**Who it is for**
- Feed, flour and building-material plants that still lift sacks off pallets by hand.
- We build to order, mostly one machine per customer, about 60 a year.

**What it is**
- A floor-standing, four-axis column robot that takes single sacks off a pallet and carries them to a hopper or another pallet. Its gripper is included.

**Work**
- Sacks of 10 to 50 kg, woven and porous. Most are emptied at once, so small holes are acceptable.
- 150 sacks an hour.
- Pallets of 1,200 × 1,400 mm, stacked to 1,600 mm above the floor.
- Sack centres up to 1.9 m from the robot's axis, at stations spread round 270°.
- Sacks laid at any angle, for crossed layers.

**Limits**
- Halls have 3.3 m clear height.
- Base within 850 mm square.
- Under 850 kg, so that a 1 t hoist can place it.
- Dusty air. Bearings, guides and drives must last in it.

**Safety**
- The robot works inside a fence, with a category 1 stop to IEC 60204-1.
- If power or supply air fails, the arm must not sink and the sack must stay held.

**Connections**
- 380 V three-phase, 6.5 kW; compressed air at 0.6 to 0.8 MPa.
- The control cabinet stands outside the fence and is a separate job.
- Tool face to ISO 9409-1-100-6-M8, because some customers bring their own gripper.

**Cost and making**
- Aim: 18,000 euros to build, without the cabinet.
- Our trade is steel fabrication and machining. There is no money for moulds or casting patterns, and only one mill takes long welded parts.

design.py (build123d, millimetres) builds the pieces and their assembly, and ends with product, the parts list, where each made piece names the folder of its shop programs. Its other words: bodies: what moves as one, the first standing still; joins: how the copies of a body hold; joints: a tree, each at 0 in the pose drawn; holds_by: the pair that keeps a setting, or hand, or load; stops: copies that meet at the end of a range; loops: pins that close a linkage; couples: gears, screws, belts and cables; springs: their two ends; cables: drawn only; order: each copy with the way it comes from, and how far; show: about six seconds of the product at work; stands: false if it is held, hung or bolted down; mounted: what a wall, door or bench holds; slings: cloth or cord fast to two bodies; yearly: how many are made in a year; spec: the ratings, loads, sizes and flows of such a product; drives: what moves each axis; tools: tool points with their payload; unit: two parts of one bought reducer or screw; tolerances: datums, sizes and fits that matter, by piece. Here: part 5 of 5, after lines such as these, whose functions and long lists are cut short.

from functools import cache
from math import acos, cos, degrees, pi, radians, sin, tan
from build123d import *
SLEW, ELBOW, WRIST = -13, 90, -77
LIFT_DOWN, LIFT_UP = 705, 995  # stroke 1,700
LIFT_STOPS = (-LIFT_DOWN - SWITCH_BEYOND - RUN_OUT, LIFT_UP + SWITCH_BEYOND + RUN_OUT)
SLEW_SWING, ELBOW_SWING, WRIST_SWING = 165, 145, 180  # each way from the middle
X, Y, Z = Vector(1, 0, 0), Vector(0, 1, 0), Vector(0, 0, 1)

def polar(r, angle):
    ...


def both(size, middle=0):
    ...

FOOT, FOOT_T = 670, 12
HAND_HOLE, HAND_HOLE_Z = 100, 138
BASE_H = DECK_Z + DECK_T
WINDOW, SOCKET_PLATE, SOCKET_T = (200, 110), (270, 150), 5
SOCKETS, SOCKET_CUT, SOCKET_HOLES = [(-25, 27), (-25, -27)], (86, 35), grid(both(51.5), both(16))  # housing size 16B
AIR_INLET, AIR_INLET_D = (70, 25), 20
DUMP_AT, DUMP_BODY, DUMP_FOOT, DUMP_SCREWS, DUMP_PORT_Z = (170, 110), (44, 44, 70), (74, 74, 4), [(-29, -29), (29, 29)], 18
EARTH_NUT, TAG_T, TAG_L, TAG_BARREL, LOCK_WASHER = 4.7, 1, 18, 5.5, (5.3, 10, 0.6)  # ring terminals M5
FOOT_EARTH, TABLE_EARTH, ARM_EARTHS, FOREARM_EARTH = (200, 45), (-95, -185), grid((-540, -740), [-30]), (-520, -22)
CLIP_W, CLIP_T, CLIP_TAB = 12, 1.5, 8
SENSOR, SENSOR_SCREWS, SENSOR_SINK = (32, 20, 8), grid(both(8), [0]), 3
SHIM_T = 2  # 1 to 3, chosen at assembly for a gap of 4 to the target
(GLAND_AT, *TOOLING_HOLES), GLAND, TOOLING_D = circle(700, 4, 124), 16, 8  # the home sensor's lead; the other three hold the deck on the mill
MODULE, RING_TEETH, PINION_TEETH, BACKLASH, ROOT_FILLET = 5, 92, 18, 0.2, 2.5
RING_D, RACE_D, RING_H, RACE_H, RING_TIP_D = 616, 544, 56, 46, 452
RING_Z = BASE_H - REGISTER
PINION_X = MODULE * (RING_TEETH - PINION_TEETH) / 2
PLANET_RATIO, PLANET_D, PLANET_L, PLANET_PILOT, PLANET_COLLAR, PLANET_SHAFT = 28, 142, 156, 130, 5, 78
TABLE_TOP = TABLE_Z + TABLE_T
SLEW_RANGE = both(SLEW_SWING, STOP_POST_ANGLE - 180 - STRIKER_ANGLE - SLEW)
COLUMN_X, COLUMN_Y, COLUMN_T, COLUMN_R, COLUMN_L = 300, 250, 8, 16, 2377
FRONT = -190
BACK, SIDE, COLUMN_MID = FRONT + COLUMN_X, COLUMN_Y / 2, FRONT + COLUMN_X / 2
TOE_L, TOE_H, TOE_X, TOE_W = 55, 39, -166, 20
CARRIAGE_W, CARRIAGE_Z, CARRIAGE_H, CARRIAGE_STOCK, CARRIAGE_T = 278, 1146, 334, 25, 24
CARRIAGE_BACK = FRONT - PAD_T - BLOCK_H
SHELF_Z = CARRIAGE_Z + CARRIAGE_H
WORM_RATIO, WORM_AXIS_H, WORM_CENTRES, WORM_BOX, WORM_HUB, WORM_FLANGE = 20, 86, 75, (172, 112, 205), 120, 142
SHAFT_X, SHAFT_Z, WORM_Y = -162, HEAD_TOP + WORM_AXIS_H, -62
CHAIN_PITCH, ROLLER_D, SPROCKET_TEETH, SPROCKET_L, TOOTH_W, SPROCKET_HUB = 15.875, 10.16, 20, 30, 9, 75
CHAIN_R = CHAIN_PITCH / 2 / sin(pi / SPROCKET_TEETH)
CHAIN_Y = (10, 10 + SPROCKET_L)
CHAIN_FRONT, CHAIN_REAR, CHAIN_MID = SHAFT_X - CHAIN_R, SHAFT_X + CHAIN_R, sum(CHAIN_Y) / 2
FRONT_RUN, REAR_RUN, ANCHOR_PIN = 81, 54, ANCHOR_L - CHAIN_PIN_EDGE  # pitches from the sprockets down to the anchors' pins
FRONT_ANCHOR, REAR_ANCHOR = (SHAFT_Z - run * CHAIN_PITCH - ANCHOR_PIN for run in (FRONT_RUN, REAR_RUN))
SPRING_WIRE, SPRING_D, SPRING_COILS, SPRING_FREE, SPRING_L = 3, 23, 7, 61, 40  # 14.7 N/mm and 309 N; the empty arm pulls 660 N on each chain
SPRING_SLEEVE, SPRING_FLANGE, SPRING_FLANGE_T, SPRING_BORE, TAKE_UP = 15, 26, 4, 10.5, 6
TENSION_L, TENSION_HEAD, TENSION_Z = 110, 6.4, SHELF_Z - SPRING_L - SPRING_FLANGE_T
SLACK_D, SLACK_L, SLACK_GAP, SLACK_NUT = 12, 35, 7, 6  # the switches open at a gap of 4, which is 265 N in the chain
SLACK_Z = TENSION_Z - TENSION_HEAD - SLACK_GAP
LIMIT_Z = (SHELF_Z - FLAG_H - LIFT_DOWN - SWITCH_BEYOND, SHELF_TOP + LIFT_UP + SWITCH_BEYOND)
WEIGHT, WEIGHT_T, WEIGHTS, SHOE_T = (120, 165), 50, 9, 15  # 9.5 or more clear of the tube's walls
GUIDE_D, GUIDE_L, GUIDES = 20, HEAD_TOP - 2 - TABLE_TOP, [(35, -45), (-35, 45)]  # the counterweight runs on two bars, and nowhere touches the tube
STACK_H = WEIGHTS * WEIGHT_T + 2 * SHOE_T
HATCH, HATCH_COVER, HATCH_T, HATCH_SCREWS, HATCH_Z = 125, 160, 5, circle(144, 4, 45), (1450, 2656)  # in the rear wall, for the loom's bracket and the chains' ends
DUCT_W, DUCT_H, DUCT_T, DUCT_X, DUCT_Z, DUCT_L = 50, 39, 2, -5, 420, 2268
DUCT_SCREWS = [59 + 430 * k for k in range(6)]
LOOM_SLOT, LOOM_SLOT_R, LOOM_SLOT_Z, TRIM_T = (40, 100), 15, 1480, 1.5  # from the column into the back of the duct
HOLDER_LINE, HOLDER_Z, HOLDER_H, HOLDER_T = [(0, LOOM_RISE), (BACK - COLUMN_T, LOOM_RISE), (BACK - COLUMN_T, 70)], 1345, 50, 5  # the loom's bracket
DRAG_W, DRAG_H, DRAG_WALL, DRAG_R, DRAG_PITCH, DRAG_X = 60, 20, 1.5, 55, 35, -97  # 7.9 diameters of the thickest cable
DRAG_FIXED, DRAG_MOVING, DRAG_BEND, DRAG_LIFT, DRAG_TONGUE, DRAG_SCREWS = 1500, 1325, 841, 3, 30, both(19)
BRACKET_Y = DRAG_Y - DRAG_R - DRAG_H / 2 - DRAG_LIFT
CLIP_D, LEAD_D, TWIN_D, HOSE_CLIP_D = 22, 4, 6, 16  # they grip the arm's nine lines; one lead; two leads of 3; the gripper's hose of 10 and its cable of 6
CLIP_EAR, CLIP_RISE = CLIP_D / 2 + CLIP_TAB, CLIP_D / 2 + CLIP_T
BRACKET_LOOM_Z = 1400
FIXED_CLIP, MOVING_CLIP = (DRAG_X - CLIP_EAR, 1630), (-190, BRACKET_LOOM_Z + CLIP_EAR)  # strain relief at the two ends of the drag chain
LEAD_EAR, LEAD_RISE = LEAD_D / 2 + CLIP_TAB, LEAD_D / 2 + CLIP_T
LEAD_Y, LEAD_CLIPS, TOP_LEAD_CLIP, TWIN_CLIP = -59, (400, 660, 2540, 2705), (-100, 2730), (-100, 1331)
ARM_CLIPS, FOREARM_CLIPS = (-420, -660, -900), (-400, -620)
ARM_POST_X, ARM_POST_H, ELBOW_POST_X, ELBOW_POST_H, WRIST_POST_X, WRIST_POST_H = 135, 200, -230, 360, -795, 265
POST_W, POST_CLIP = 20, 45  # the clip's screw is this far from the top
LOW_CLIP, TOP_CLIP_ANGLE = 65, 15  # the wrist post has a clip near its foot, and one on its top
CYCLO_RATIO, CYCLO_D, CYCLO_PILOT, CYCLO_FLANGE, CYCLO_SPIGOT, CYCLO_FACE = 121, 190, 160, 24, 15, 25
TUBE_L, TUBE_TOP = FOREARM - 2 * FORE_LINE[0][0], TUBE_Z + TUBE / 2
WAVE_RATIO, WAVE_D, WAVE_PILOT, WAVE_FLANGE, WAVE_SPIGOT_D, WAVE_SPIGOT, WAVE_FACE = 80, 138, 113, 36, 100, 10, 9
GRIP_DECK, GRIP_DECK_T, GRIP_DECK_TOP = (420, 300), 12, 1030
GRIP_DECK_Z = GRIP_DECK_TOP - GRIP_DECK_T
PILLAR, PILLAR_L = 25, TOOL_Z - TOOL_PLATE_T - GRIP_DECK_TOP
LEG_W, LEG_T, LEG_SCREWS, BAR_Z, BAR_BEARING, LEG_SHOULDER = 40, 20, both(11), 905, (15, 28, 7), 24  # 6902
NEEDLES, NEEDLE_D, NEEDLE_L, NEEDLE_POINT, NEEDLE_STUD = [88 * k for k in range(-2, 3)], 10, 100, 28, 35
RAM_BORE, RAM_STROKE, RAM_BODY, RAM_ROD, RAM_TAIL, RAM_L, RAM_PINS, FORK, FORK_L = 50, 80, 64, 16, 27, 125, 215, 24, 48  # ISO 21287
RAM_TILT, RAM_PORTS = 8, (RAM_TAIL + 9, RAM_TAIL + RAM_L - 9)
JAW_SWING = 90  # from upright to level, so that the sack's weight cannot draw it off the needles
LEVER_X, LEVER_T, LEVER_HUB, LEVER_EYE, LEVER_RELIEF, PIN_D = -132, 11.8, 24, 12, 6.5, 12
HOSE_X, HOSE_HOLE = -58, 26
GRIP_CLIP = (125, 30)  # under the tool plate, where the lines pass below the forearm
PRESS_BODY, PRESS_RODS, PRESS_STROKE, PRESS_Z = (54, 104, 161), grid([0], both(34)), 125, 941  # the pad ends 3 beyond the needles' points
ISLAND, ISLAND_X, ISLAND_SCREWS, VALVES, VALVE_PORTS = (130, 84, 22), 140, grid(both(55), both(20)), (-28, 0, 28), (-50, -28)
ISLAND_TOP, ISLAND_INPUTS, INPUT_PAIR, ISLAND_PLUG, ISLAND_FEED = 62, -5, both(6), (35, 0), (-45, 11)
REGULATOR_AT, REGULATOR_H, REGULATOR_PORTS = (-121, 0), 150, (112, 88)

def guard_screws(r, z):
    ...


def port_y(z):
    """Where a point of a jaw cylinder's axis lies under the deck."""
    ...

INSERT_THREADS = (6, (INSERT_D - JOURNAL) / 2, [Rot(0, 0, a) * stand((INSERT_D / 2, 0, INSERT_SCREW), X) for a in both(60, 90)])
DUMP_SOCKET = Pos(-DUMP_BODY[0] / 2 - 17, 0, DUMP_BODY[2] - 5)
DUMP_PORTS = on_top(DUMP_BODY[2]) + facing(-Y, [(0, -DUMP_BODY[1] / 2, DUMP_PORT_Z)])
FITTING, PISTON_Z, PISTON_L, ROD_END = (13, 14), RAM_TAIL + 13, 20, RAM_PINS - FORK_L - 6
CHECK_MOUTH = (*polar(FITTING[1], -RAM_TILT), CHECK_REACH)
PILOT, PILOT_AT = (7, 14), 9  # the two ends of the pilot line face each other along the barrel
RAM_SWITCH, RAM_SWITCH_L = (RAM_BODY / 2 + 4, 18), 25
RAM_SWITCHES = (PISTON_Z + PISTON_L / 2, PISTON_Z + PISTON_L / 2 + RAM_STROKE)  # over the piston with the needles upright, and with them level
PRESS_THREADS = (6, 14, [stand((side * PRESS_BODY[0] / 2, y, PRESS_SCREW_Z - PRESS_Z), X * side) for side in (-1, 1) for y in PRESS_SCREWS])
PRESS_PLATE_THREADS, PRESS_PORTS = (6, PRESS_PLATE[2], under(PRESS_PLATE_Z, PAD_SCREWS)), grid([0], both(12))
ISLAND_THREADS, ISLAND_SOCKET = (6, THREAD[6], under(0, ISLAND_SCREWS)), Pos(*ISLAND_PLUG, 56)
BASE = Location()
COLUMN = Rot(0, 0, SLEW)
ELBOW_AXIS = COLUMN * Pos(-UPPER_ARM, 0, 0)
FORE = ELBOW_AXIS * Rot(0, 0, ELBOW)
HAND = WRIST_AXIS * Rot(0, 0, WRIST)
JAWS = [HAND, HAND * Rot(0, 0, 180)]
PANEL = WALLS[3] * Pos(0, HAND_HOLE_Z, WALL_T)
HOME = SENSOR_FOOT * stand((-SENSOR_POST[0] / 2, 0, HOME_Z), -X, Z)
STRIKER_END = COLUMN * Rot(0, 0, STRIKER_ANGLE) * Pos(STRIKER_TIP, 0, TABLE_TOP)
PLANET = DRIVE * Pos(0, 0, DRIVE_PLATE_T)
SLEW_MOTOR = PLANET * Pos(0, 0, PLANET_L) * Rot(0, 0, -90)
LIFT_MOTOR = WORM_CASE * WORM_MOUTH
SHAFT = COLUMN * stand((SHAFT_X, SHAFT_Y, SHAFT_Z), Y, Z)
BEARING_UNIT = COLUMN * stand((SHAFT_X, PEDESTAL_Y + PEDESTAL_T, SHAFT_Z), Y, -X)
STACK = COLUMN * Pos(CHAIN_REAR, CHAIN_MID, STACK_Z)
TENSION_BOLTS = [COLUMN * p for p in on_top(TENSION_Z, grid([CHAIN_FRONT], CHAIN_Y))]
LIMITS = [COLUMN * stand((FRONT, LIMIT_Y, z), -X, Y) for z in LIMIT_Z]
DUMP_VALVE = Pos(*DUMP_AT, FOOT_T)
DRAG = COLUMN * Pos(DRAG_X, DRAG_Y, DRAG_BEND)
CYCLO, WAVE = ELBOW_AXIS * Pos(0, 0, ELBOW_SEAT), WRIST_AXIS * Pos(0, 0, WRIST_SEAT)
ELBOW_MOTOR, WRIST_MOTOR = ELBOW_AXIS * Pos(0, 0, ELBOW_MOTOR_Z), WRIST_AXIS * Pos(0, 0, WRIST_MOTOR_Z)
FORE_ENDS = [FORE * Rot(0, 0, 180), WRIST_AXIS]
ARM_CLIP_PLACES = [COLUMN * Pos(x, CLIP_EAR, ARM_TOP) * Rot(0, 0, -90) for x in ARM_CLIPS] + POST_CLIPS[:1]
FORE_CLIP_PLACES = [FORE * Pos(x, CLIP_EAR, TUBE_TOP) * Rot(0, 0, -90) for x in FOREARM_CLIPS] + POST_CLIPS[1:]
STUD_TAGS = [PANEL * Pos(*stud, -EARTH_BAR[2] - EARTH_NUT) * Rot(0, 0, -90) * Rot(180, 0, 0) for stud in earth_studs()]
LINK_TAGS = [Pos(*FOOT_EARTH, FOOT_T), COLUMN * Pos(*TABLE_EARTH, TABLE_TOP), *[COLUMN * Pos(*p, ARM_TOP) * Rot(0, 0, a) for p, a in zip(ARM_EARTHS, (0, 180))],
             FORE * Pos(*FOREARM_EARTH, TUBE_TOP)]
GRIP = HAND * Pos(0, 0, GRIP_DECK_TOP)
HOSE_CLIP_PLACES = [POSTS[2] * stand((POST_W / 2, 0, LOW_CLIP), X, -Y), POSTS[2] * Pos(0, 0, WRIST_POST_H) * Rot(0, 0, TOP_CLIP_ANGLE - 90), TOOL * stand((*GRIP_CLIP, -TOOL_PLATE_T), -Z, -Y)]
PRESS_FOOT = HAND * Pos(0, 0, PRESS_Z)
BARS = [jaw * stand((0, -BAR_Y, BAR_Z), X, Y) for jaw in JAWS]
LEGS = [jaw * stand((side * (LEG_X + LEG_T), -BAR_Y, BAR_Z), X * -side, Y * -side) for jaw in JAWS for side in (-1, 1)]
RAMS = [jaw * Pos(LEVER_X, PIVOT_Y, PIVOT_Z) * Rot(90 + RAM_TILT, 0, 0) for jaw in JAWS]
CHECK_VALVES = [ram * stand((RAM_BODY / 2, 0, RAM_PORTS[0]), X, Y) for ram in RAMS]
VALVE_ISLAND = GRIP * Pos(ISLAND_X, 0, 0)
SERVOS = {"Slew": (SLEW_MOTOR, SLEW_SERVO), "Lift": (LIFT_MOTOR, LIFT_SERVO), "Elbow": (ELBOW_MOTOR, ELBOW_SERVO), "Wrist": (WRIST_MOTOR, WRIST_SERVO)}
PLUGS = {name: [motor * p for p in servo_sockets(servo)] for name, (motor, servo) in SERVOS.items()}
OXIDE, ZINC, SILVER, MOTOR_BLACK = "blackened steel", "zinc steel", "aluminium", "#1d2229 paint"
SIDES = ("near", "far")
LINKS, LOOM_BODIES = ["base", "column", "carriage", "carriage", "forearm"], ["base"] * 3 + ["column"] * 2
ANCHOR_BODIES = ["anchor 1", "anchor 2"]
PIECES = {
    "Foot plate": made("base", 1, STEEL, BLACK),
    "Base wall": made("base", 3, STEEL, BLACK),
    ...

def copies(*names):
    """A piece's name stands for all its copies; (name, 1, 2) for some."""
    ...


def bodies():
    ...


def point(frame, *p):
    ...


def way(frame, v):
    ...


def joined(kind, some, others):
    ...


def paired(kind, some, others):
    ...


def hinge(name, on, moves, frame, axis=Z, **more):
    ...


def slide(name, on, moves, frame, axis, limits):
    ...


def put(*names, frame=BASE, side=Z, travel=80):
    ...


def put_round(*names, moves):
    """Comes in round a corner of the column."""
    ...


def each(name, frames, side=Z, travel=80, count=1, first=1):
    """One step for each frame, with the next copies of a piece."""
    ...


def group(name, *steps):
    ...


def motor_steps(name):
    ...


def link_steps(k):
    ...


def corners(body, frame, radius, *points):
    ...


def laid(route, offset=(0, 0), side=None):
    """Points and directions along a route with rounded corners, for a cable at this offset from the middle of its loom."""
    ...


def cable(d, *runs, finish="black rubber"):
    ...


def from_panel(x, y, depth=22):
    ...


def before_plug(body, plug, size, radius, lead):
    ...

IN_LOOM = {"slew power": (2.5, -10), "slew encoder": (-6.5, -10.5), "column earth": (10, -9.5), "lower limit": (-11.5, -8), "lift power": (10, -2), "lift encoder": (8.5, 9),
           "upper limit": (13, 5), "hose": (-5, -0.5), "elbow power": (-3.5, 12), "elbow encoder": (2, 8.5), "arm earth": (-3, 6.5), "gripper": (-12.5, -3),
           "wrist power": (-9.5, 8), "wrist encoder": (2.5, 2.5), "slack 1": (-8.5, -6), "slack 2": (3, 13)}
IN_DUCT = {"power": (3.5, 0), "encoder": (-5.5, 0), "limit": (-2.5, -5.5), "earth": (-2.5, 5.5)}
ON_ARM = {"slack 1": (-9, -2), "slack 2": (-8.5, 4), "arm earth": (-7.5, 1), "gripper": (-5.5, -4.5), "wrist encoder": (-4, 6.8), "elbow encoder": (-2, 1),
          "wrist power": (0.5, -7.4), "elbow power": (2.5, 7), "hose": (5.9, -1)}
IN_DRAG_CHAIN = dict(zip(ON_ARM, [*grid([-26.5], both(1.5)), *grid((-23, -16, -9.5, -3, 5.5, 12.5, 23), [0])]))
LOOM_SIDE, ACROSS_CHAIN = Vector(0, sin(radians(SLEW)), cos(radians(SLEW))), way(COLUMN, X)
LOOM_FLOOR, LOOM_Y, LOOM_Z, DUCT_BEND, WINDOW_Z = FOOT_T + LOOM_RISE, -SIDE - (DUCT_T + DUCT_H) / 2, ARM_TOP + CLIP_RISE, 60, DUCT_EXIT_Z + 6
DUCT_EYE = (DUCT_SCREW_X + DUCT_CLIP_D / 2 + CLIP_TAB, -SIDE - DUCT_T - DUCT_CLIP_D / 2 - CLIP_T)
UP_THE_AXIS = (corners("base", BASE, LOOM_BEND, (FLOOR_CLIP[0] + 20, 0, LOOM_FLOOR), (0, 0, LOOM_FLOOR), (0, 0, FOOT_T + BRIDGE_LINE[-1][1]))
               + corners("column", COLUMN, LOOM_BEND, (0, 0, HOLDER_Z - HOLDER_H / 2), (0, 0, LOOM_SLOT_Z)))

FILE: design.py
OUT_OF_THE_DUCT = corners("column", COLUMN, 42, (DUCT_X - 5, LOOM_Y + 3, WINDOW_Z - 60), (DUCT_X - 5, LOOM_Y + 3, WINDOW_Z), (DRAG_X, -SIDE - CLIP_RISE, WINDOW_Z), (DRAG_X, -SIDE - CLIP_RISE, FIXED_CLIP[1] - 10))
ROUND_THE_CHAIN = (corners("column", DRAG, DRAG_R, (0, DRAG_R, DRAG_FIXED + DRAG_TONGUE - DRAG_BEND), (0, DRAG_R, -DRAG_R), (0, -DRAG_R, -DRAG_R))
                   + corners("carriage", DRAG, 0, (0, -DRAG_R, DRAG_MOVING + 10 - DRAG_BEND)))
OVER_THE_BRACKET = corners("carriage", COLUMN, 38, *[(MOVING_CLIP[0] + x, BRACKET_Y + CLIP_RISE, BRACKET_LOOM_Z) for x in (15, -45)])
ALONG_THE_ARM = OVER_THE_BRACKET + corners("carriage", COLUMN, 38, (MOVING_CLIP[0] - 45, -160, 1470), (-305, -160, LOOM_Z), (-335, 0, LOOM_Z), (ARM_CLIPS[-1] - 25, 0, LOOM_Z))
POST_SIDE, FORE_LOOM_Z = POST_W / 2 + CLIP_RISE, TUBE_TOP + CLIP_RISE
OVER_THE_ELBOW = (ALONG_THE_ARM[:-1] + corners("carriage", COLUMN, 40, (ARM_CLIPS[-1] - 30, 0, LOOM_Z))
                  + corners("carriage", ELBOW_AXIS, 38, (215, CLIP_EAR, LOOM_Z), (ARM_POST_X + POST_SIDE, CLIP_EAR, LOOM_Z))
                  + corners("carriage", ELBOW_AXIS, 60, (ARM_POST_X + POST_SIDE, CLIP_EAR, 1725), (20, -10, 1812))
                  + corners("forearm", ELBOW_AXIS, 42, (30, -95, 1900), (62, -190, 1822))
                  + corners("forearm", FORE, 60, (ELBOW_POST_X - CLIP_EAR, -POST_SIDE, 1705))
                  + corners("forearm", FORE, 38, (ELBOW_POST_X - CLIP_EAR, -POST_SIDE, FORE_LOOM_Z), (-345, 0, FORE_LOOM_Z), (FOREARM_CLIPS[-1] - 25, 0, FORE_LOOM_Z)))
HOSE_EYE = (HOSE_CLIP_D / 2 + CLIP_TAB, HOSE_CLIP_D / 2 + CLIP_T)


def through_clip(body, k, radius, *lengths):
    return corners(body, HOSE_CLIP_PLACES[k], radius, *[(HOSE_EYE[0], y, HOSE_EYE[1]) for y in lengths])


# From the top of the wrist post to the gripper's clip, hose and cable hang in a loop that swings over the motor through one whole turn of the wrist.
TO_THE_GRIPPER = (corners("forearm", FORE, 0, (FOREARM_CLIPS[-1] - 70, -5, FORE_LOOM_Z)) + through_clip("forearm", 0, 34, LOW_CLIP - CLIP_RISE, -40) + through_clip("forearm", 1, 32, 44, -40)
                  + corners("gripper", HAND, 70, (380, 100, 1300)) + through_clip("gripper", 2, 32, -45))
(_, POWER_ROW), (SOCKET_X, SIGNAL_ROW) = SOCKETS


def into_the_duct(line, up=1):
    return laid(UP_THE_AXIS + corners("column", COLUMN, DUCT_BEND, (DUCT_X, LOOM_Y, LOOM_SLOT_Z), (DUCT_X, LOOM_Y, LOOM_SLOT_Z + up * (DUCT_BEND + 5))), IN_LOOM[line], LOOM_SIDE)


def through_the_duct(line, up):
    """To its top (1) or its foot (-1), through three clips."""
    ends = (DUCT_Z + DUCT_SCREWS[3] - 20, DUCT_Z + DUCT_L) if up > 0 else (DUCT_Z + DUCT_SCREWS[2] + 10, DUCT_Z + 15)
    return into_the_duct(line, up) + laid(corners("column", COLUMN, 0, *[(*DUCT_EYE, z) for z in ends]), IN_DUCT[line.split()[1]], ACROSS_CHAIN)


def onto_the_arm(line, route):
    """The lines lie side by side in the drag chain, and are clamped as a bundle at both its ends."""
    return (into_the_duct(line) + laid(OUT_OF_THE_DUCT, ON_ARM[line], -ACROSS_CHAIN) + laid(ROUND_THE_CHAIN, IN_DRAG_CHAIN[line], ACROSS_CHAIN)
            + laid(route, ON_ARM[line], Z))


def onward(run, ahead, radius, route):
    """A run goes on alone: straight ahead to its next corner, and then along a route."""
    body, p, heading = run[-1]
    return run + laid([(body, p, 0), (body, p + heading * ahead, radius), *route])[1:]


def motor_cable(d, pin, row, run, ahead, body, name, k, *tail):
    size = SERVOS[name][1]["plug"]
    return cable(d, from_panel(SOCKET_X + pin, row), onward(run, ahead, 3.5 * d, [*tail, *before_plug(body, PLUGS[name][k], size, 3 * d, 3.3 * d)]))


def motor_cables():
    """For each motor the power and brake cable, then the encoder cable."""
    found = []
    for k, row in enumerate((POWER_ROW, SIGNAL_ROW)):
        d, kind = (11, 7)[k], ("power", "encoder")[k]
        found += [motor_cable(d, -30, row, through_the_duct("slew " + kind, -1), 45 + 12 * k, "column", "Slew", k,
                              *corners("column", COLUMN, 3 * d, (110, -150, 400 - 12 * k), (PINION_X + 22 - 44 * k, -135, 402), (PINION_X + 22 - 44 * k, -82.5, 440))),
                  motor_cable(d, -10, row, through_the_duct("lift " + kind, 1), 15, "column", "Lift", k, *corners("column", COLUMN, 3 * d, (12 + 100 * k, -190 - 10 * k, 2785))),
                  motor_cable(7 - k, 10, row, onto_the_arm("elbow " + kind, ALONG_THE_ARM), 10, "carriage", "Elbow", k,
                              *corners("carriage", ELBOW_AXIS, 60, (215, -18 - 8 * k, LOOM_Z), (125, -18 - 8 * k, 1515))),
                  motor_cable(7 - k, 30, row, onto_the_arm("wrist " + kind, OVER_THE_ELBOW), 10, "forearm", "Wrist", k,
                              *corners("forearm", FORE, 40, (-740, 16 + 8 * k, FORE_LOOM_Z), (-865, 16 + 8 * k, 1340)))]
    return found


def backward(run):
    return [[body, p, -heading] for body, p, heading in run[::-1]]


def sensor_cables():
    """The home sensor, the lower and upper limit switch, the two slack switches, and the dump valve."""
    tail, front, side = (-SENSOR[0] / 2, 0, SHIM_T + SENSOR[2] / 2), FRONT - LEAD_RISE, -SIDE - LEAD_RISE
    home = (corners("base", HOME, 12, tail, (tail[0] - 12, 0, tail[2]))
            + corners("base", BASE, 14, (*GLAND_AT, BASE_H + 36), (*GLAND_AT, 200), (-185, 185, 110), (-100, 130, FOOT_T + 3), (20, 55, FOOT_T + 3), (120, 55, FOOT_T + 3), (230, SOCKET_X + 20, 123)))
    found = [cable(LEAD_D, laid(home), backward(from_panel(SOCKET_X + 20, SIGNAL_ROW)))]
    low, high = TABLE_TOP + LEAD_D / 2, TOP_LEAD_CLIP[1] + LEAD_EAR
    round_the_toe = corners("column", COLUMN, 14, (TOE_X + 32, -137, low), (TOE_X + 16, -187, low), (TOE_X - 18, -187, low), (front - 4, -SIDE, low), (front, LEAD_Y, low))
    under_the_collar = corners("column", COLUMN, COLUMN_R + LEAD_RISE, (TOP_LEAD_CLIP[0] + 25, side, high), (front, side, high), (front, LEAD_Y, high))
    for k, (line, up, ahead, route) in enumerate((("lower limit", -1, DUCT_Z + 15 - low, round_the_toe), ("upper limit", 1, high - DUCT_Z - DUCT_L, under_the_collar))):
        route = route + corners("column", COLUMN, 12, (front, LEAD_Y, LIMIT_Z[k])) + corners("column", LIMITS[k], 0, tail)
        found.append(cable(LEAD_D, from_panel(SOCKET_X - 20 * k, SIGNAL_ROW), onward(through_the_duct(line, up), ahead, 14, route)))
    for k, y in enumerate(CHAIN_Y):
        x, z = CARRIAGE_BACK + TWIN_D / 2 + CLIP_T, TWIN_CLIP[1] - TWIN_D / 2 - CLIP_TAB + both(1.5)[1 - k]
        run = onto_the_arm(f"slack {k + 1}", OVER_THE_BRACKET[:1] + corners("carriage", COLUMN, 0, (MOVING_CLIP[0] - 10, BRACKET_Y + CLIP_RISE, BRACKET_LOOM_Z)))
        route = corners("carriage", COLUMN, 14, (x, -160, z), (x, TWIN_CLIP[0] + 20, z), (CHAIN_FRONT, y, z), (CHAIN_FRONT, y, SLACK_Z - SLACK_L))
        found.append(cable(3, from_panel(SOCKET_X - 20 * k, SIGNAL_ROW - 10), onward(run, 24, 14, route)))
    coil = laid(corners("base", BASE, 20, (270, SOCKET_X + 20, 113), (240, SOCKET_X + 20, 113)) + before_plug("base", DUMP_VALVE * DUMP_SOCKET, 12, 20, 45))
    return found + [cable(5, from_panel(SOCKET_X + 20, SIGNAL_ROW - 10), coil)]


def gripper_lines():
    """Air from the inlet through the dump valve to the regulator and the valves, hoses to the three cylinders, and the leads of their five reed switches."""
    hose, port, (inlet, outlet) = "#d9dcd8 plastic", lambda x, y: (ISLAND_X + x, y, ISLAND_TOP), REGULATOR_PORTS
    mouth = REGULATOR_AT[0] + 12 + FITTING[1]
    rise = lambda x, y, z, radius: corners("gripper", GRIP, radius, port(x, y), (ISLAND_X + x, y, z))
    clip_y, clip_z, plug_x = GRIP_CLIP[1] - HOSE_EYE[0], PILLAR_L - HOSE_EYE[1], ISLAND_X + ISLAND_PLUG[0]
    clipped = TO_THE_GRIPPER + corners("gripper", GRIP, 0, (GRIP_CLIP[0] - CLIP_W / 2, clip_y, clip_z))
    feed = corners("gripper", GRIP, 32, (40, 0, 146), (-30, 0, 146), (-65, 0, inlet), (mouth, 0, inlet))
    signals = corners("gripper", GRIP, 18, (98, clip_y, 116), (plug_x - 30, clip_y - 6, 116)) + before_plug("gripper", VALVE_ISLAND * ISLAND_SOCKET, 12, 18, 26)
    supply = corners("base", PANEL, 45, (*AIR_INLET, SOCKET_T - 25), (*AIR_INLET, -50)) + corners("base", DUMP_VALVE, 45, (0, 0, HAND_HOLE_Z + AIR_INLET[1]), (0, 0, DUMP_BODY[2] + FITTING[1]))
    dumped = corners("base", DUMP_VALVE, 0, *[(0, -DUMP_BODY[1] / 2 - FITTING[1] - y, DUMP_PORT_Z) for y in (0, 28)])
    found = [cable(10, laid(supply)),
             cable(10, laid(dumped), onto_the_arm("hose", OVER_THE_ELBOW), onward(laid(clipped, (-3, 0)), 49, 32, feed)),
             cable(6, from_panel(SOCKET_X + 40, SIGNAL_ROW), onto_the_arm("gripper", OVER_THE_ELBOW), onward(laid(clipped, (5, 0)), 21, 18, signals)),
             cable(10, laid(corners("gripper", GRIP, 30, (mouth, 0, outlet), (-62, 0, outlet), (-50, 105, 50), (ISLAND_X + ISLAND_FEED[0], 105, ISLAND_FEED[1]), (ISLAND_X + ISLAND_FEED[0], ISLAND[1] / 2 + FITTING[1], ISLAND_FEED[1]))), finish=hose)]
    for side, jaw, ram, check, y in zip(SIDES, JAWS, RAMS, CHECK_VALVES, VALVES[::-2]):
        barrel, (rear, front) = f"{side} barrel", RAM_PORTS
        ends = (corners(barrel, check, 0, CHECK_MOUTH), corners(barrel, ram, 24, (HOSE_X - LEVER_X, 0, front), (RAM_BODY / 2 + FITTING[1], 0, front)))
        for k, (x, z, end) in enumerate(zip(VALVE_PORTS, RAM_PORTS, ends)):
            high = 92 + 14 * k
            found.append(cable(8, laid(rise(x, y, high, 24) + corners("gripper", jaw, 24, (HOSE_X, port_y(z), GRIP_DECK_TOP + high)) + end), finish=hose))
        pilot = [(RAM_BODY / 2 + PILOT_AT, 0, z) for z in (front - PILOT[1], rear + PILOT[1])]
        found.append(cable(4, laid(corners(barrel, ram, 0, *pilot)), finish=hose))
        for k, (step, z, switch, out) in enumerate(zip(INPUT_PAIR, RAM_PORTS, RAM_SWITCHES, (-1, 1))):
            lead, high, end = (HOSE_X - 6, port_y(z)), 122 + 6 * k, switch + out * RAM_SWITCH_L / 2
            found.append(cable(3, laid(rise(ISLAND_INPUTS, y + step, high, 10) + corners("gripper", jaw, 10, (*lead, GRIP_DECK_TOP + high), (*lead, GRIP_DECK_Z - 22))
                                       + corners(f"{side} barrel", ram, 10, (*RAM_SWITCH, end + out * 18), (*RAM_SWITCH, end)))))
    top = PRESS_Z + PRESS_BODY[2] - GRIP_DECK_TOP
    for k, (x, (_, y)) in enumerate(zip(VALVE_PORTS, PRESS_PORTS)):
        found.append(cable(8, laid(rise(x, 0, 116 + 12 * k, 24) + corners("gripper", GRIP, 24, (0, y, 116 + 12 * k), (0, y, top + FITTING[1]))), finish=hose))
    switch = PRESS_BODY[0] / 2 + 3
    found.append(cable(3, laid(rise(ISLAND_INPUTS, 0, 80, 9) + corners("gripper", GRIP, 9, (110, 14, 80), (switch + 25, 14, 80), (switch, 0, 80), (switch, 0, top - 10)))))
    return found


def lift_chain(anchor, y):
    """Roller chain 10B-1 of CHAIN_LINKS links, 2.1 kg, from the carriage's connecting link, over its sprocket, to the counterweight's."""
    end = ANCHOR_PIN + CHAIN_PITCH
    wrap = [("lift shaft" if a == 90 else "column", SHAFT_X + x, SHAFT_Z + z, Vector(z, 0, -x) / CHAIN_R) for a in range(180, -1, -45) for x, z in [polar(CHAIN_R, a)]]
    steps = [(anchor, CHAIN_FRONT, FRONT_ANCHOR + end, Z), ("carriage", CHAIN_FRONT, FRONT_ANCHOR + end + 4 * CHAIN_PITCH, Z), *wrap, ("counterweight", CHAIN_REAR, REAR_ANCHOR + end, -Z)]
    return cable(14, [[body, point(COLUMN, x, y, z), way(COLUMN, heading)] for body, x, z, heading in steps], finish=OXIDE)


def earth_leads():
    """From the earth bar to the power socket, base, column and upper arm, and from there to the forearm, so that no bearing or rail has to carry a fault current."""
    mouth = (TAG_L, 0, TAG_BARREL / 2)
    starts = [laid(corners("base", tag, 12, mouth, (TAG_L + 15, 0, mouth[2]), (TAG_L + 15, 0, 30))) for tag in STUD_TAGS]
    foot, table, arm, link, forearm = ([[body, point(tag, *mouth), way(tag, -X)]] for body, tag in zip(LINKS, LINK_TAGS))
    first_clip = ALONG_THE_ARM[:-1] + corners("carriage", COLUMN, 0, (ARM_CLIPS[0] - 20, 0, LOOM_Z))
    last_clip = ALONG_THE_ARM[:-1] + corners("carriage", COLUMN, 0, (ARM_CLIPS[-1] + 20, 0, LOOM_Z))
    bridge = laid(last_clip + OVER_THE_ELBOW[len(last_clip) - 1:-1] + corners("forearm", FORE, 0, (FOREARM_CLIPS[0] - 20, 0, FORE_LOOM_Z)), ON_ARM["arm earth"], Z)
    down = corners("column", COLUMN, 12, *[(TABLE_EARTH[0] + TAG_L + x, TABLE_EARTH[1], TABLE_TOP + mouth[2]) for x in (20, 0)])
    runs = [[starts[0], backward(from_panel(SOCKET_X + 38, POWER_ROW, 43)), backward(from_panel(SOCKET_X + 38, POWER_ROW))],
            [starts[1], onward(through_the_duct("column earth", -1), 65, 14, down)[:-1], table],
            [starts[2], onto_the_arm("arm earth", first_clip), arm],
            [starts[3], foot],
            [backward(link), bridge[len(laid(last_clip)) - 1:], forearm]]
    return [cable(4, *run, finish="green plastic") for run in runs]


product = {
    "name": "Four-axis column robot for sacks",
    "yearly": 60,
    "pieces": {name: spec if "bought" in spec else {"folder": name.lower().replace(" ", "_"), **spec} for name, (_, _, spec) in PIECES.items()},
    "bodies": bodies(),
    "joins": [
        # Base, column, carriage, upper arm and forearm are MAG welded, then painted; seats, threads and earth points are masked.
        # Every screw and plain nut is set with medium thread locker, but for those of covers; each earth terminal lies alone under a lock washer.
        *joined("weld", "Foot plate", "Base wall"), *joined("weld", "Foot plate", "Socket wall"), *joined("weld", "Foot plate", "Base rib"),
        *joined("weld", "Base deck", "Base wall"), *joined("weld", "Base deck", "Socket wall"), *joined("weld", "Base deck", "Stop post"), *joined("weld", "Base deck", "Sensor post"),
        *[[wall, f"Base rib-{2 * k + n}", "weld"] for k, wall in enumerate(copies("Base wall", "Socket wall")) for n in (1, 2)],
        *[[a, b, "weld"] for a in copies(("Base wall", 1, 2)) for b in copies(("Base wall", 3), "Socket wall")],
        *[["Column tube-1", piece, "weld"] for piece in copies("Column foot", "Rail pad", "Rear gusset", "Foot gusset", "Lifting lug", "Stop lug", "Collar")],
        *[["Column foot-1", piece, "weld"] for piece in copies("Rear gusset", "Foot gusset")],
        ["Carriage plate-1", "Shelf-1", "weld"], *[["Root plate-1", piece, "weld"] for piece in copies("Upper arm tube", "Haunch cheek", "Haunch floor", "Root rib")],
        *[["Upper arm tube-1", piece, "weld"] for piece in copies("Haunch cheek", "Root rib", "Elbow shell")],
        *joined("weld", "Haunch floor", "Haunch cheek"), *joined("weld", "Elbow shell", "Elbow seat"), *joined("weld", "Elbow shell", "Elbow roof"),
        ["Elbow shell-1", "Elbow shell-2", "weld"], ["Elbow roof-1", "Arm post-1", "weld"], ["Upper arm tube-1", "Stop pin-1", "weld"],
        *[["Forearm tube-1", piece, "weld"] for piece in copies("Forearm shell", "Elbow post", "Wrist post")],
        *[[f"Forearm shell-{k}", piece, "weld"] for k in (1, 2) for piece in ("Hub plate-1", "Hub floor-1")],
        *[[f"Forearm shell-{k}", piece, "weld"] for k in (3, 4) for piece in ("Wrist seat-1", "Forearm roof-1")],
        ["Forearm shell-1", "Forearm shell-2", "weld"], ["Forearm shell-3", "Forearm shell-4", "weld"],
        *joined("glue", "Bellows", "Bellows frame"), ["Duct lid-1", "Duct-1", "snap"],
        *joined("press", "Turntable dowel", "Turntable"), *joined("press", "Striker dowel", "Turntable"), *joined("press", "Blanking plug", "Turntable"),
        *joined("press", "Root dowel", "Root plate"), *paired("press", "Hub dowel", "Hub plate"), *paired("press", "Flange dowel", "Tool flange"),
        *paired("press", "Stop sleeve", "Stop pin"), *paired("linked", "Connecting link", "Chain anchor"),
        *joined("press", ("Bar bearing inner", 1, 2), ("Needle bar", 1)), *joined("press", ("Bar bearing inner", 3, 4), ("Needle bar", 2)),
        *paired("press", "Elbow seal", "Elbow adapter"), *paired("press", "Wrist seal", "Wrist adapter"), *paired("press", "Dowel", "Tool plate"),
    ],
    # Each of these pairs is screwed up while its two dowel holes are reamed through both pieces; it is marked and parted, and the slip holes are then opened.
    "tolerances": {"together": [["Striker", "Turntable"], ["Column foot", "Turntable"], ["Carriage plate", "Root plate"]]},
    "joints": [
        hinge("slew", "base", "column", COLUMN * Pos(0, 0, RING_Z + RING_H / 2), range=SLEW_RANGE),
        slide("lift", "column", "carriage", COLUMN * Pos(CARRIAGE_BACK, 0, CARRIAGE_Z + CARRIAGE_H / 2), Z, (-LIFT_DOWN, LIFT_UP)),
        hinge("elbow", "carriage", "forearm", CYCLO, range=both(ELBOW_SWING, -ELBOW)),
        # The bare wrist turns 360 either way; the controller holds it to the one turn that this gripper's hose allows.
        hinge("wrist", "forearm", "gripper", WAVE, range=both(WRIST_SWING, -180 - WRIST)),
        hinge("slew pinion", "column", "slew pinion", PLANET),
        hinge("slew rotor", "column", "slew rotor", SLEW_MOTOR),
        hinge("lift shaft", "column", "lift shaft", SHAFT * Pos(0, 0, WORM_HUB / 2)),
        hinge("lift rotor", "column", "lift rotor", LIFT_MOTOR),
        slide("counterweight", "column", "counterweight", STACK * Pos(0, 0, STACK_H / 2), Z, (-LIFT_UP, LIFT_DOWN)),
        *[slide(anchor, "carriage", anchor, bolt * Pos(0, 0, SHELF_Z - TENSION_Z), Z, (-TAKE_UP, 0)) | {"holds_by": "load"} for anchor, bolt in zip(ANCHOR_BODIES, TENSION_BOLTS)],
        hinge("elbow rotor", "carriage", "elbow rotor", ELBOW_MOTOR),
        hinge("wrist rotor", "forearm", "wrist rotor", WRIST_MOTOR),
        *[hinge(f"{side} jaw", "gripper", f"{side} jaw", bar, range=(0, JAW_SWING)) for side, bar in zip(SIDES, BARS)],
        *[hinge(f"{side} barrel", "gripper", f"{side} barrel", ram, X) for side, ram in zip(SIDES, RAMS)],
        *[slide(f"{side} rod", f"{side} barrel", f"{side} rod", ram * Pos(0, 0, RAM_TAIL + RAM_L), Z, (0, RAM_STROKE)) for side, ram in zip(SIDES, RAMS)],
        slide("pad", "gripper", "pad", PRESS_FOOT * Pos(0, 0, PRESS_BODY[2] / 2), -Z, (0, PRESS_STROKE)),
    ],
    "loops": [{"between": [f"{side} rod", f"{side} jaw"], "at": point(ram, 0, 0, RAM_PINS), "axis": way(ram, X)} for side, ram in zip(SIDES, RAMS)],
    "stops": [*[{"joint": "lift", "at": end, "between": pair} for end, pair in zip(LIFT_STOPS, (["Carriage plate-1", "Buffer-1"], ["Shelf-1", "Buffer-2"]))],
              *[{"joint": anchor, "at": end, "between": [f"{piece}-{k}", "Shelf-1"]} for k, anchor in enumerate(ANCHOR_BODIES, 1) for end, piece in ((0, "Spring seat"), (-TAKE_UP, "Stop nut"))]],
    "springs": [{"copy": f"Anchor spring-{k}", "from": [anchor, point(bolt, 0, 0, SPRING_FLANGE_T)], "to": ["carriage", point(bolt, 0, 0, SPRING_FLANGE_T + SPRING_L)]}
                for k, (anchor, bolt) in enumerate(zip(ANCHOR_BODIES, TENSION_BOLTS), 1)],
    "couples": [
        {"follows": "slew pinion", "drive": "slew", "ratio": -RING_TEETH / PINION_TEETH, "between": ["Pinion-1", "Inner race-1"]},
        {"follows": "slew rotor", "drive": "slew pinion", "ratio": PLANET_RATIO, "between": ["Sun shaft-1", "Planet carrier-1"], "unit": True},
        {"follows": "lift shaft", "drive": "lift", "ratio": 360 / (SPROCKET_TEETH * CHAIN_PITCH), "cable": True},
        {"follows": "counterweight", "drive": "lift", "ratio": -1, "cable": True},
        {"follows": "lift rotor", "drive": "lift shaft", "ratio": WORM_RATIO, "between": ["Worm-1", "Worm wheel-1"], "unit": True},
        {"follows": "elbow rotor", "drive": "elbow", "ratio": CYCLO_RATIO, "between": ["Cycloidal input-1", "Cycloidal output-1"], "unit": True},
        {"follows": "wrist rotor", "drive": "wrist", "ratio": -WAVE_RATIO, "between": ["Wave generator-1", "Flexspline-1"], "unit": True},
    ],
    "slings": [["Bellows-1", "column", "carriage"], ["Drag chain-1", "column", "carriage"]],  # one folds, the other's loop rolls at half the lift's speed; neither is ever taut
    "drives": [
        {"joint": "slew", "by": ["Slew motor-1", "Slew rotor-1"], "rated": 1100, "peak": 1800, "speed": 60, "brake": True},  # motor of 15 N m, gearbox 28:1, ring 92:18; the peak is the drive's torque limit
        {"joint": "lift", "by": ["Lift motor-1", "Lift rotor-1"], "rated": 3900, "peak": 6000, "speed": 500, "brake": True},  # gearbox of 210 N m, sprockets of radius 51
        {"joint": "elbow", "by": ["Elbow motor-1", "Elbow rotor-1"], "rated": 230, "peak": 690, "speed": 90, "brake": True},  # motor of 2.4 N m, reducer 121:1 and 80% efficient
        {"joint": "wrist", "by": ["Wrist motor-1", "Wrist rotor-1"], "rated": 70, "peak": 210, "speed": 180, "brake": True},  # motor of 1.27 N m, reducer 80:1 and 70% efficient
        *[{"joint": f"{side} jaw", "by": [f"Cylinder barrel-{k}", f"Cylinder rod-{k}"], "rated": 42, "peak": 56, "speed": 180} for k, side in enumerate(SIDES, 1)],  # at 0.6 and 0.8 MPa, on the shortest arm of 40
        {"joint": "pad", "by": ["Press cylinder-1", "Press slide-1"], "rated": 430, "peak": 580, "speed": 200},
    ],
    "tools": [{"on": "Tool flange-1", "at": point(HAND, 0, 0, BAR_Z - NEEDLE_L / 2), "payload_kg": 50}],
    # The cabinet (380 V three-phase, 6.5 kW, 16 A) holds the breakers, four servo drives with braking resistors and overload trip, a 24 V 10 A supply and the safety relay.
    # The robot works inside a fence. The gate's switch, the two-channel stop button, a limit switch or a slack switch gives a stop of category 1 (IEC 60204-1):
    # the drives ramp down, and 0.5 s later the relay cuts their torque and the 24 V of all four brakes. The 24 V of the dump valve and of the island's three valves
    # is cut at once: the supply is shut off and vented, the valves centre, and the check valves in the jaw cylinders keep a sack on the needles.
    # A jaw that is closing can run on to level, since its front port is vented.
    # The gate stays locked until both jaws report upright needles, all axes stand, the dump valve reports shut, and the bleed valve has vented the island's six ports.
    # After a stop with a sack, the stop is reset from outside the fence and the sack is set down before the gate opens. Air comes back through the soft start.
    # If it cannot, the gate is opened with its key, the sack is propped, and the buttons of the jaw cylinders' check valves vent them by hand.
    # Without mains the air is dumped and the spring brakes close at once; the slew's gives 2,290 N m at the ring, and stops full speed and load in 11 degrees.
    # The slew drive is limited to 1,800 N m at the ring: 350 N m and 8.3 kN at the gearbox's shaft.
    # The lift is ramped at 3 m/s2, and at 4 in a stop. Its drive brakes with 10 N m at most, as its spring brake does: that is 8.3 m/s2, less than g, so both ends
    # of the chains stay taut. The worm wheel then takes 120 N m, and the brake holds twice the arm and its sack without the counterweight.
    # A slack switch opens when its chain pulls less than 265 N: the chain has broken, or the gripper has landed with 780 N or more. The ramps leave 390 N in each chain.
    # A counterweight that sticks adds 670 N to the drive's load; the drive stops at 400 N over what the move and the jaws' state call for.
    # A sack is lifted only when both jaws report level needles, and the pad strokes only when both report upright ones.
    # The slew is zeroed on its home sensor, the lift on its lower limit, elbow and wrist on a 6 mm setting pin.
    # The cabinet's cables end at the two sockets of the base; the lines beyond are:
    #   Power socket   slew drive, 400 V, 9 A, limited to 8.5 A, and brake output 24 V 1 A: 4 x 2.5 + 2 x 0.5 mm2, 11 thick
    #                  lift drive, 400 V, 10 A, limited to 14 A, and brake output 24 V 1 A: 4 x 2.5 + 2 x 0.5 mm2, 11 thick
    #                  elbow drive, 230 V, 4.5 A, 13 A peak, and brake output 24 V 0.4 A: 4 x 0.75 + 2 x 0.25 mm2, 7 thick
    #                  wrist drive, 230 V, 2.8 A, 8.4 A peak, and brake output 24 V 0.3 A: 4 x 0.75 + 2 x 0.25 mm2, 7 thick
    #                  protective earth: 4 mm2 to the earth bar, from it to base, column and upper arm, and from that to the forearm, and a core in each motor cable
    #   Signal socket  four absolute encoders, 5 V 0.2 A from their drives: two screened pairs each
    #                  home sensor, two limit switches and two slack switches, 24 V 10 mA, to the controller's and the relay's inputs: three cores each
    #                  dump valve, 24 V 0.1 A from the relay, and its position switch: five cores
    #                  valve island, five cores: IO-Link and 24 V 0.2 A for five reed switches, two pressure switches and the bleed valve; 24 V 0.2 A from the relay for three valves
    #   Air inlet      0.6 to 0.8 MPa, 10 mm hose through the dump valve to the regulator; 8 mm hoses from the valves to both ends of each cylinder, and a 4 mm pilot line along each jaw cylinder
    #                  a one-way throttle between each of these hoses and its valve on the island meters the air that leaves the cylinder; it is set to the drive's speed and locked
    "cables": [*map(lift_chain, ANCHOR_BODIES, CHAIN_Y), *motor_cables(), *sensor_cables(), *gripper_lines(), *earth_leads()],
    "order": [
        put("Foot plate"), *each("Base wall", [BASE] * 3, travel=260), put("Socket wall", travel=260), put("Base rib", travel=260), put("Base deck"), put("Stop post", "Sensor post"),

        group("dump valve", put("Dump valve"), *each("Air fitting", DUMP_PORTS, travel=30)),
        *[{"put": copies(piece), "path": [Z * 110, -Vector(DUMP_AT), Z * 200]} for piece in ("@dump valve", "Dump valve screw", ("Plug M12", 4))],
        group("cable bridge", put("Cable bridge"), put(("Loom clip", 2, 3), side=X), put(("Loom clip screw", 2, 3), side=X)), put("@cable bridge", travel=300), put("Bridge screw", travel=300),
        put(("Loom clip", 1), ("Earth terminal", 5), travel=100), put(("Lock washer", 5), travel=100), put(("Loom clip screw", 1), ("Earth screw", 1), travel=100), put("Gland"),
        group("panel",
              put("Socket plate"), put("Socket", "Air inlet", "Earth bolt", frame=PANEL), put("Socket screw", frame=PANEL), put("Air inlet nut", "Earth bar", frame=PANEL, side=-Z),
              *[put(pieces, frame=PANEL, side=-Z) for pieces in (("Earth nut", 1, 3, 5, 7), ("Earth terminal", 1, 2, 3, 4), ("Lock washer", 1, 2, 3, 4), ("Earth nut", 2, 4, 6, 8))]),
        put("@panel", frame=PANEL), put("Socket plate screw", frame=PANEL),
        put(("Sensor shim", 1), frame=HOME), put("Home sensor", frame=HOME), put(("Sensor screw", 1, 2), frame=HOME),
        put("Inner race", "Outer race", travel=160), put("Inner race screw", travel=160),

        group("column",
              put("Column foot"), put("Column tube"), put("Rear gusset", frame=COLUMN, side=X + Z), put("Foot gusset", side=Z), put("Rail pad", "Stop lug", frame=COLUMN, side=-X),
              put(("Lifting lug", 1), frame=COLUMN, side=-Y), put(("Lifting lug", 2), frame=COLUMN, side=Y), put("Collar"),
              put("Rail", frame=COLUMN, side=-X), put("Rail screw", frame=COLUMN, side=-X), put(("Rail block", 1, 3), travel=1700), put(("Rail block", 2, 4), travel=1500),
              put(("Buffer", 2), side=-Z, travel=40),
              group("turntable",
                    put("Turntable"), put("Turntable dowel", "Striker dowel", ("Buffer", 1)), put("Striker"), put("Striker screw"),
                    put(("Slew buffer", 1), frame=STRIKER_END, side=-Y, travel=30), put(("Slew buffer", 2), frame=STRIKER_END, side=Y, travel=30),
                    put("Loom bush", "Grease nipple", "Blanking plug", ("Earth terminal", 6)), put(("Lock washer", 6)), put(("Earth screw", 2))),
              put("@turntable", side=-Z), put("Foot screw", "Wing screw", side=-Z), put("Guide bar", travel=GUIDE_L), put("Guide bar screw", side=-Z),
              put("Spacer", side=-Z), put("Gear guard", side=-Z), put("Gear guard screw", "Grommet", side=-Z)),
        put("@column", travel=200), put("Turntable bolt"),
        put(("Ring guard", 1), frame=COLUMN, side=X, travel=400), put(("Ring guard", 2), side=Z, travel=90),
        *each("Guard screw", [COLUMN * Rot(0, 0, a) * p for a in (0, 180) for p in guard_screws(0, 0)], travel=14),
        group("slew gearbox",
              put("Planetary case", "Planet carrier", "Sun shaft"), put("Drive plate", side=-Z, travel=100), put("Planetary bolt", side=-Z),
              put("Pinion", side=-Z, travel=100), put("Pinion washer", side=-Z), put("Pinion screw", side=-Z)),
        put("@slew gearbox", travel=260), put_round("Drive plate screw", moves=(Z * 200, X * 300)), *motor_steps("Slew"),

        group("counterweight",
              put(("Weight", 1)), put(("Weight shoe", 1)), *each("Weight", [BASE] * (WEIGHTS - 2), first=2), put(("Weight shoe", 2)), put(("Weight", WEIGHTS)),
              put("Tie rod", travel=620), put("Tie rod nut", side=-Z),
              put(("Anchor nut", 5, 6)), put(("Anchor nut", 3, 4)), put(("Chain anchor", 3, 4)), *link_steps(3), *link_steps(4)),
        # The counterweight is lowered onto the guide bars on its two chains, and hangs from the hoist until they are laid over the sprockets and linked to the carriage.
        put("@counterweight", travel=1500),
        # The loom is drawn out of the lower hatch to be clamped to its bracket.
        group("loom bracket", put("Loom bracket"), put(("Loom clip", 4, 5), frame=COLUMN, side=-Y), put(("Loom clip screw", 4, 5), frame=COLUMN, side=-Y)),
        put_round("@loom bracket", moves=(Z * (HATCH_Z[0] - HOLDER_Z), X * 200)), put("Loom bracket screw", frame=COLUMN, side=X),
        put("Hatch cover", frame=COLUMN, side=X), put("Hatch screw", frame=COLUMN, side=X),
        put(("Sensor shim", 2, 3), ("Lead clip", 1, 2, 3, 4), frame=COLUMN, side=-X), put("Limit switch", frame=COLUMN, side=-X),
        put(("Sensor screw", 3, 4, 5, 6), ("Lead clip screw", 1, 2, 3, 4), frame=COLUMN, side=-X),

        group("upper arm",
              put("Root plate"), put("Upper arm tube", frame=COLUMN, side=-X), put("Haunch floor", side=-Z, travel=200),
              put(("Haunch cheek", 1), ("Root rib", 1), frame=COLUMN, side=-Y), put(("Haunch cheek", 2), ("Root rib", 2), frame=COLUMN, side=Y),
              put(("Elbow shell", 1), frame=COLUMN, side=Y, travel=150), put("Elbow seat", "Elbow roof", frame=COLUMN, side=-Y, travel=250),
              put(("Elbow shell", 2), frame=COLUMN, side=-Y, travel=150), put("Arm post"),
              put("Stop pin", side=-Z, travel=160), put("Stop sleeve", side=-Z), put("Stop washer", side=-Z), put("Stop screw", side=-Z), put("Root dowel", frame=COLUMN, side=X),
              group("carriage", put("Carriage plate"), put("Shelf")), put("@carriage", frame=COLUMN, side=X), put("Root screw", frame=COLUMN, side=X),
              put("Switch flag", side=-Z, travel=300), put("Flag screw", side=-Z, travel=300),
              *[step for k in (1, 2) for step in (
                  group(f"tension bolt {k}", put(("Tension bolt", k)), put(("Spring seat", k), travel=120), put(("Anchor spring", k), travel=120)),
                  put(f"@tension bolt {k}", side=-Z, travel=420))],
              put("Stop nut"), put(("Anchor nut", 1, 2)), put(("Chain anchor", 1, 2)),
              group("slack switches", put("Sensor bracket"), put("Slack switch"), put(("Switch nut", 1, 3)), put(("Switch nut", 2, 4), side=-Z)),
              put("@slack switches", frame=COLUMN, side=X), put("Sensor bracket screw", "Twin clip", frame=COLUMN, side=X), put("Twin clip screw", frame=COLUMN, side=X)),
        put("@upper arm", frame=COLUMN, side=-X, travel=150),
        put_round(("Block screw", *range(1, 9)), moves=(X * -45, Y * -300)), put_round(("Block screw", *range(9, 17)), moves=(X * -45, Y * 300)),

        group("head",
              put("Head plate"), put("Worm case", "Worm wheel", "Worm"), put("Worm case screw", side=-Z),
              group("shaft", put("Lift shaft"), put("Key", frame=SHAFT, side=X), *each("Sprocket", [SHAFT] * 2, travel=140), put("Sprocket screw", frame=SHAFT, side=X)),
              put("@shaft", frame=SHAFT, travel=280),
              put("Pedestal", frame=SHAFT, travel=100), put("Pedestal screw", travel=160), put("Lift bearing inner", "Lift bearing outer", frame=SHAFT),
              put("Bearing washer", frame=SHAFT), put("Bearing bolt", frame=SHAFT), *each("Bearing set screw", [BEARING_UNIT * p for p in INSERT_THREADS[2]], travel=20)),
        put("@head", travel=100), put("Head screw", travel=270), put("Shaft cap", frame=SHAFT, side=-Z), put("Shaft cap screw", frame=SHAFT, side=-Z), *motor_steps("Lift"),
        *link_steps(1), *link_steps(2), put("Chain keeper", travel=220), put("Keeper screw", travel=220),
        group("bellows", put("Bellows"), put(("Bellows frame", 1), side=-Z), put(("Bellows frame", 2))),
        put("@bellows", frame=COLUMN, side=-X, travel=100), put(("Bellows screw", 5, 6, 7, 8), travel=270),
        put_round(("Bellows screw", 1, 3), moves=(Z * -25, Y * -200)), put_round(("Bellows screw", 2, 4), moves=(Z * -25, Y * 200)),

        put("Cycloidal case", "Cycloidal output", "Cycloidal input", travel=200), {"put": copies("Elbow O-ring"), "from": Z, "travel": 150},
        group("elbow adapter", put("Elbow adapter"), put("Elbow seal", side=-Z)), put("@elbow adapter", travel=200), put("Cycloidal screw", "Grease plug", travel=160),
        put("Elbow lid"), put("Elbow lid screw"), *motor_steps("Elbow"), put("Elbow input screw", side=-Z, travel=170), put("Elbow plug", side=-Z),
        group("forearm",
              put("Forearm tube"),
              *[step for k, (end, plates) in enumerate(zip(FORE_ENDS, (("Hub plate", "Hub floor"), ("Wrist seat", "Forearm roof"))), 1) for step in (
                  put(("Forearm shell", 2 * k - 1), frame=end, side=Y, travel=120), put(*plates, frame=end, side=-Y, travel=200),
                  put(("Forearm shell", 2 * k), frame=end, side=-Y, travel=120))],
              put("Elbow post", "Wrist post", "Hub dowel")),
        put("@forearm", side=-Z), put("Hub screw", side=-Z, travel=130), put("Hub cover", side=-Z), put("Hub cover screw", side=-Z),
        put("Circular spline", "Flexspline", "Wave generator", travel=120), put("Wrist O-ring"),
        group("wrist adapter", put("Wrist adapter"), put("Wrist seal", side=-Z)), put("@wrist adapter"), put("Strain wave screw", travel=110),
        put("Wrist lid"), put("Wrist lid screw"), *motor_steps("Wrist"), put("Wrist input screw", side=-Z), put("Wrist plug", side=-Z),
        group("tool flange", put("Tool flange"), put("Flange dowel")), put("@tool flange", side=-Z), put("Tool flange screw", side=-Z),

        group("tool plate", put("Tool plate"), put("Dowel", "Pilot ring"), put("Top rail", ("Hose clip", 3), side=-Z), put("Top rail screw"), put(("Hose clip screw", 3), side=-Z)),
        put("@tool plate", side=-Z), put("Tool screw", side=-Z),
        group("gripper",
              put("Gripper deck"), put("Hose bush", "Pillar", "Valve island", "Regulator"), put("Bleed valve"), put("Press cylinder", "Press slide", travel=300), put(("Pillar screw", 1, 2, 3, 4), "Valve screw", side=-Z),
              put("Press block", side=-Z, travel=120), *each("Press block screw", [PRESS_FOOT * p for p in PRESS_THREADS[2]], travel=30),
              put("Side rail", "Hanger", side=-Z), put(("Deck screw", *range(1, 11)), "Hanger screw", travel=40),
              *[step for k, (side, ram) in enumerate(zip(SIDES, RAMS), 1) for step in (
                  group(f"{side} cylinder", put(("Cylinder barrel", k), ("Cylinder rod", k)), put(("Fork nut", k), frame=ram), put(("Fork", k), frame=ram), put(("Check valve", k), frame=ram, side=X)),
                  put(f"@{side} cylinder", side=-Z, travel=200), put(("Pivot pin", k), frame=ram, side=X, travel=70), put(("Pin clip", k + 2), frame=ram, side=-Y, travel=20))],
              *[step for k, (side, bar) in enumerate(zip(SIDES, BARS)) for step in (
                  group(f"{side} jaw",
                        put(("Needle bar", k + 1)), put(("Lever", k + 1), frame=bar, side=-Z, travel=100), put(("Lever screw", k + 1), frame=bar, side=-Y),
                        put(("Needle", *range(5 * k + 1, 5 * k + 6)), frame=bar, side=-Y), put(("Needle nut", *range(5 * k + 1, 5 * k + 6)), frame=bar, side=Y),
                        *[step for n in (2 * k + 1, 2 * k + 2) for step in (
                            put(("Bar bearing inner", n), ("Bar bearing outer", n), frame=LEGS[n - 1], side=-Z), put(("Leg", n), frame=LEGS[n - 1], side=-Z),
                            put(("Bearing cover", n), frame=LEGS[n - 1], side=-Z), put(("Bearing cover screw", 2 * n - 1, 2 * n), frame=LEGS[n - 1], side=-Z))]),
                  put(f"@{side} jaw", side=-Z, travel=160))],
              put(("Deck screw", *range(11, 19))),
              *[step for k, ram in enumerate(RAMS, 1) for step in (put(("Clevis pin", k), frame=ram, side=-X, travel=32), put(("Pin clip", k), frame=ram, side=-Y, travel=20))],
              put("Leg tie", side=-Z, travel=100), put(("Leg tie screw", 1, 3), frame=HAND, side=-Y), put(("Leg tie screw", 2, 4), frame=HAND, side=Y),
              put("Press pad", side=-Z, travel=130), put("Pad screw", side=-Z)),
        put("@gripper", side=-Z), put(("Pillar screw", 5, 6, 7, 8), travel=40),

        put("Duct", frame=COLUMN, side=-Y), put("Duct clip", "Edge trim", ("Lead clip", 5), frame=COLUMN, side=-Y), put("Duct screw", ("Lead clip screw", 5), frame=COLUMN, side=-Y),
        put("Drag chain", frame=COLUMN, side=-Y, travel=150), put(("Relief clip", 1), frame=COLUMN, side=-Y), put("Drag chain screw", frame=COLUMN, side=-Y, travel=40),
        put("Chain bracket", frame=COLUMN, side=-X, travel=250), put("Bracket screw", frame=COLUMN, side=-X), put(("Relief clip", 2), frame=COLUMN, side=Y, travel=40),
        put("Drag chain end screw", frame=COLUMN, side=Y, travel=25), put("Drag chain nut", frame=COLUMN, side=-Y),
        put(("Earth terminal", 7, 8, 9)), put(("Lock washer", 7, 8, 9)), put(("Earth screw", 3, 4, 5)),
        *each("Cable clip", ARM_CLIP_PLACES + FORE_CLIP_PLACES, travel=40), *each("Clip screw", ARM_CLIP_PLACES + FORE_CLIP_PLACES, travel=30),
        *each("Hose clip", HOSE_CLIP_PLACES[:2], travel=40), *each("Hose clip screw", HOSE_CLIP_PLACES[:2], travel=30),
        *each("Plug M23", PLUGS["Slew"] + PLUGS["Lift"], travel=15), *each("Plug M17", PLUGS["Elbow"], travel=15), *each("Plug M12", PLUGS["Wrist"] + [HAND], travel=15),
        put("Duct lid", frame=COLUMN, side=-Y),
    ],
    "show": [
        {"move": {"slew": 25, "elbow": -30, "wrist": 5, "lift": -250}, "seconds": 0.8},
        {"move": {"near jaw": JAW_SWING, "far jaw": JAW_SWING}, "seconds": 0.5},
        {"move": {"lift": -50}, "seconds": 0.6},
        {"move": {"slew": 95, "elbow": -120, "wrist": -130, "lift": 450}, "seconds": 1.6},
        {"move": {"lift": 420}, "seconds": 0.3},
        {"move": {"lift": 450}, "seconds": 0.3},
        {"move": {"near jaw": 0, "far jaw": 0}, "seconds": 0.5},
        {"move": {"pad": PRESS_STROKE}, "seconds": 0.7},
        {"move": {"slew": 0, "lift": 0, "elbow": 0, "wrist": 0, "pad": 0}, "seconds": 2},
    ],
    "stands": False,
    "mounted": ["Foot plate-1"],
    "spec": {"grams": 750000, "size": [None, None, 3000], "volts": 380, "watts": 6500,
             "loads": [{"on": bar, "newtons": 250, "way": [0, 0, -1]} for bar in copies("Needle bar")]},
}
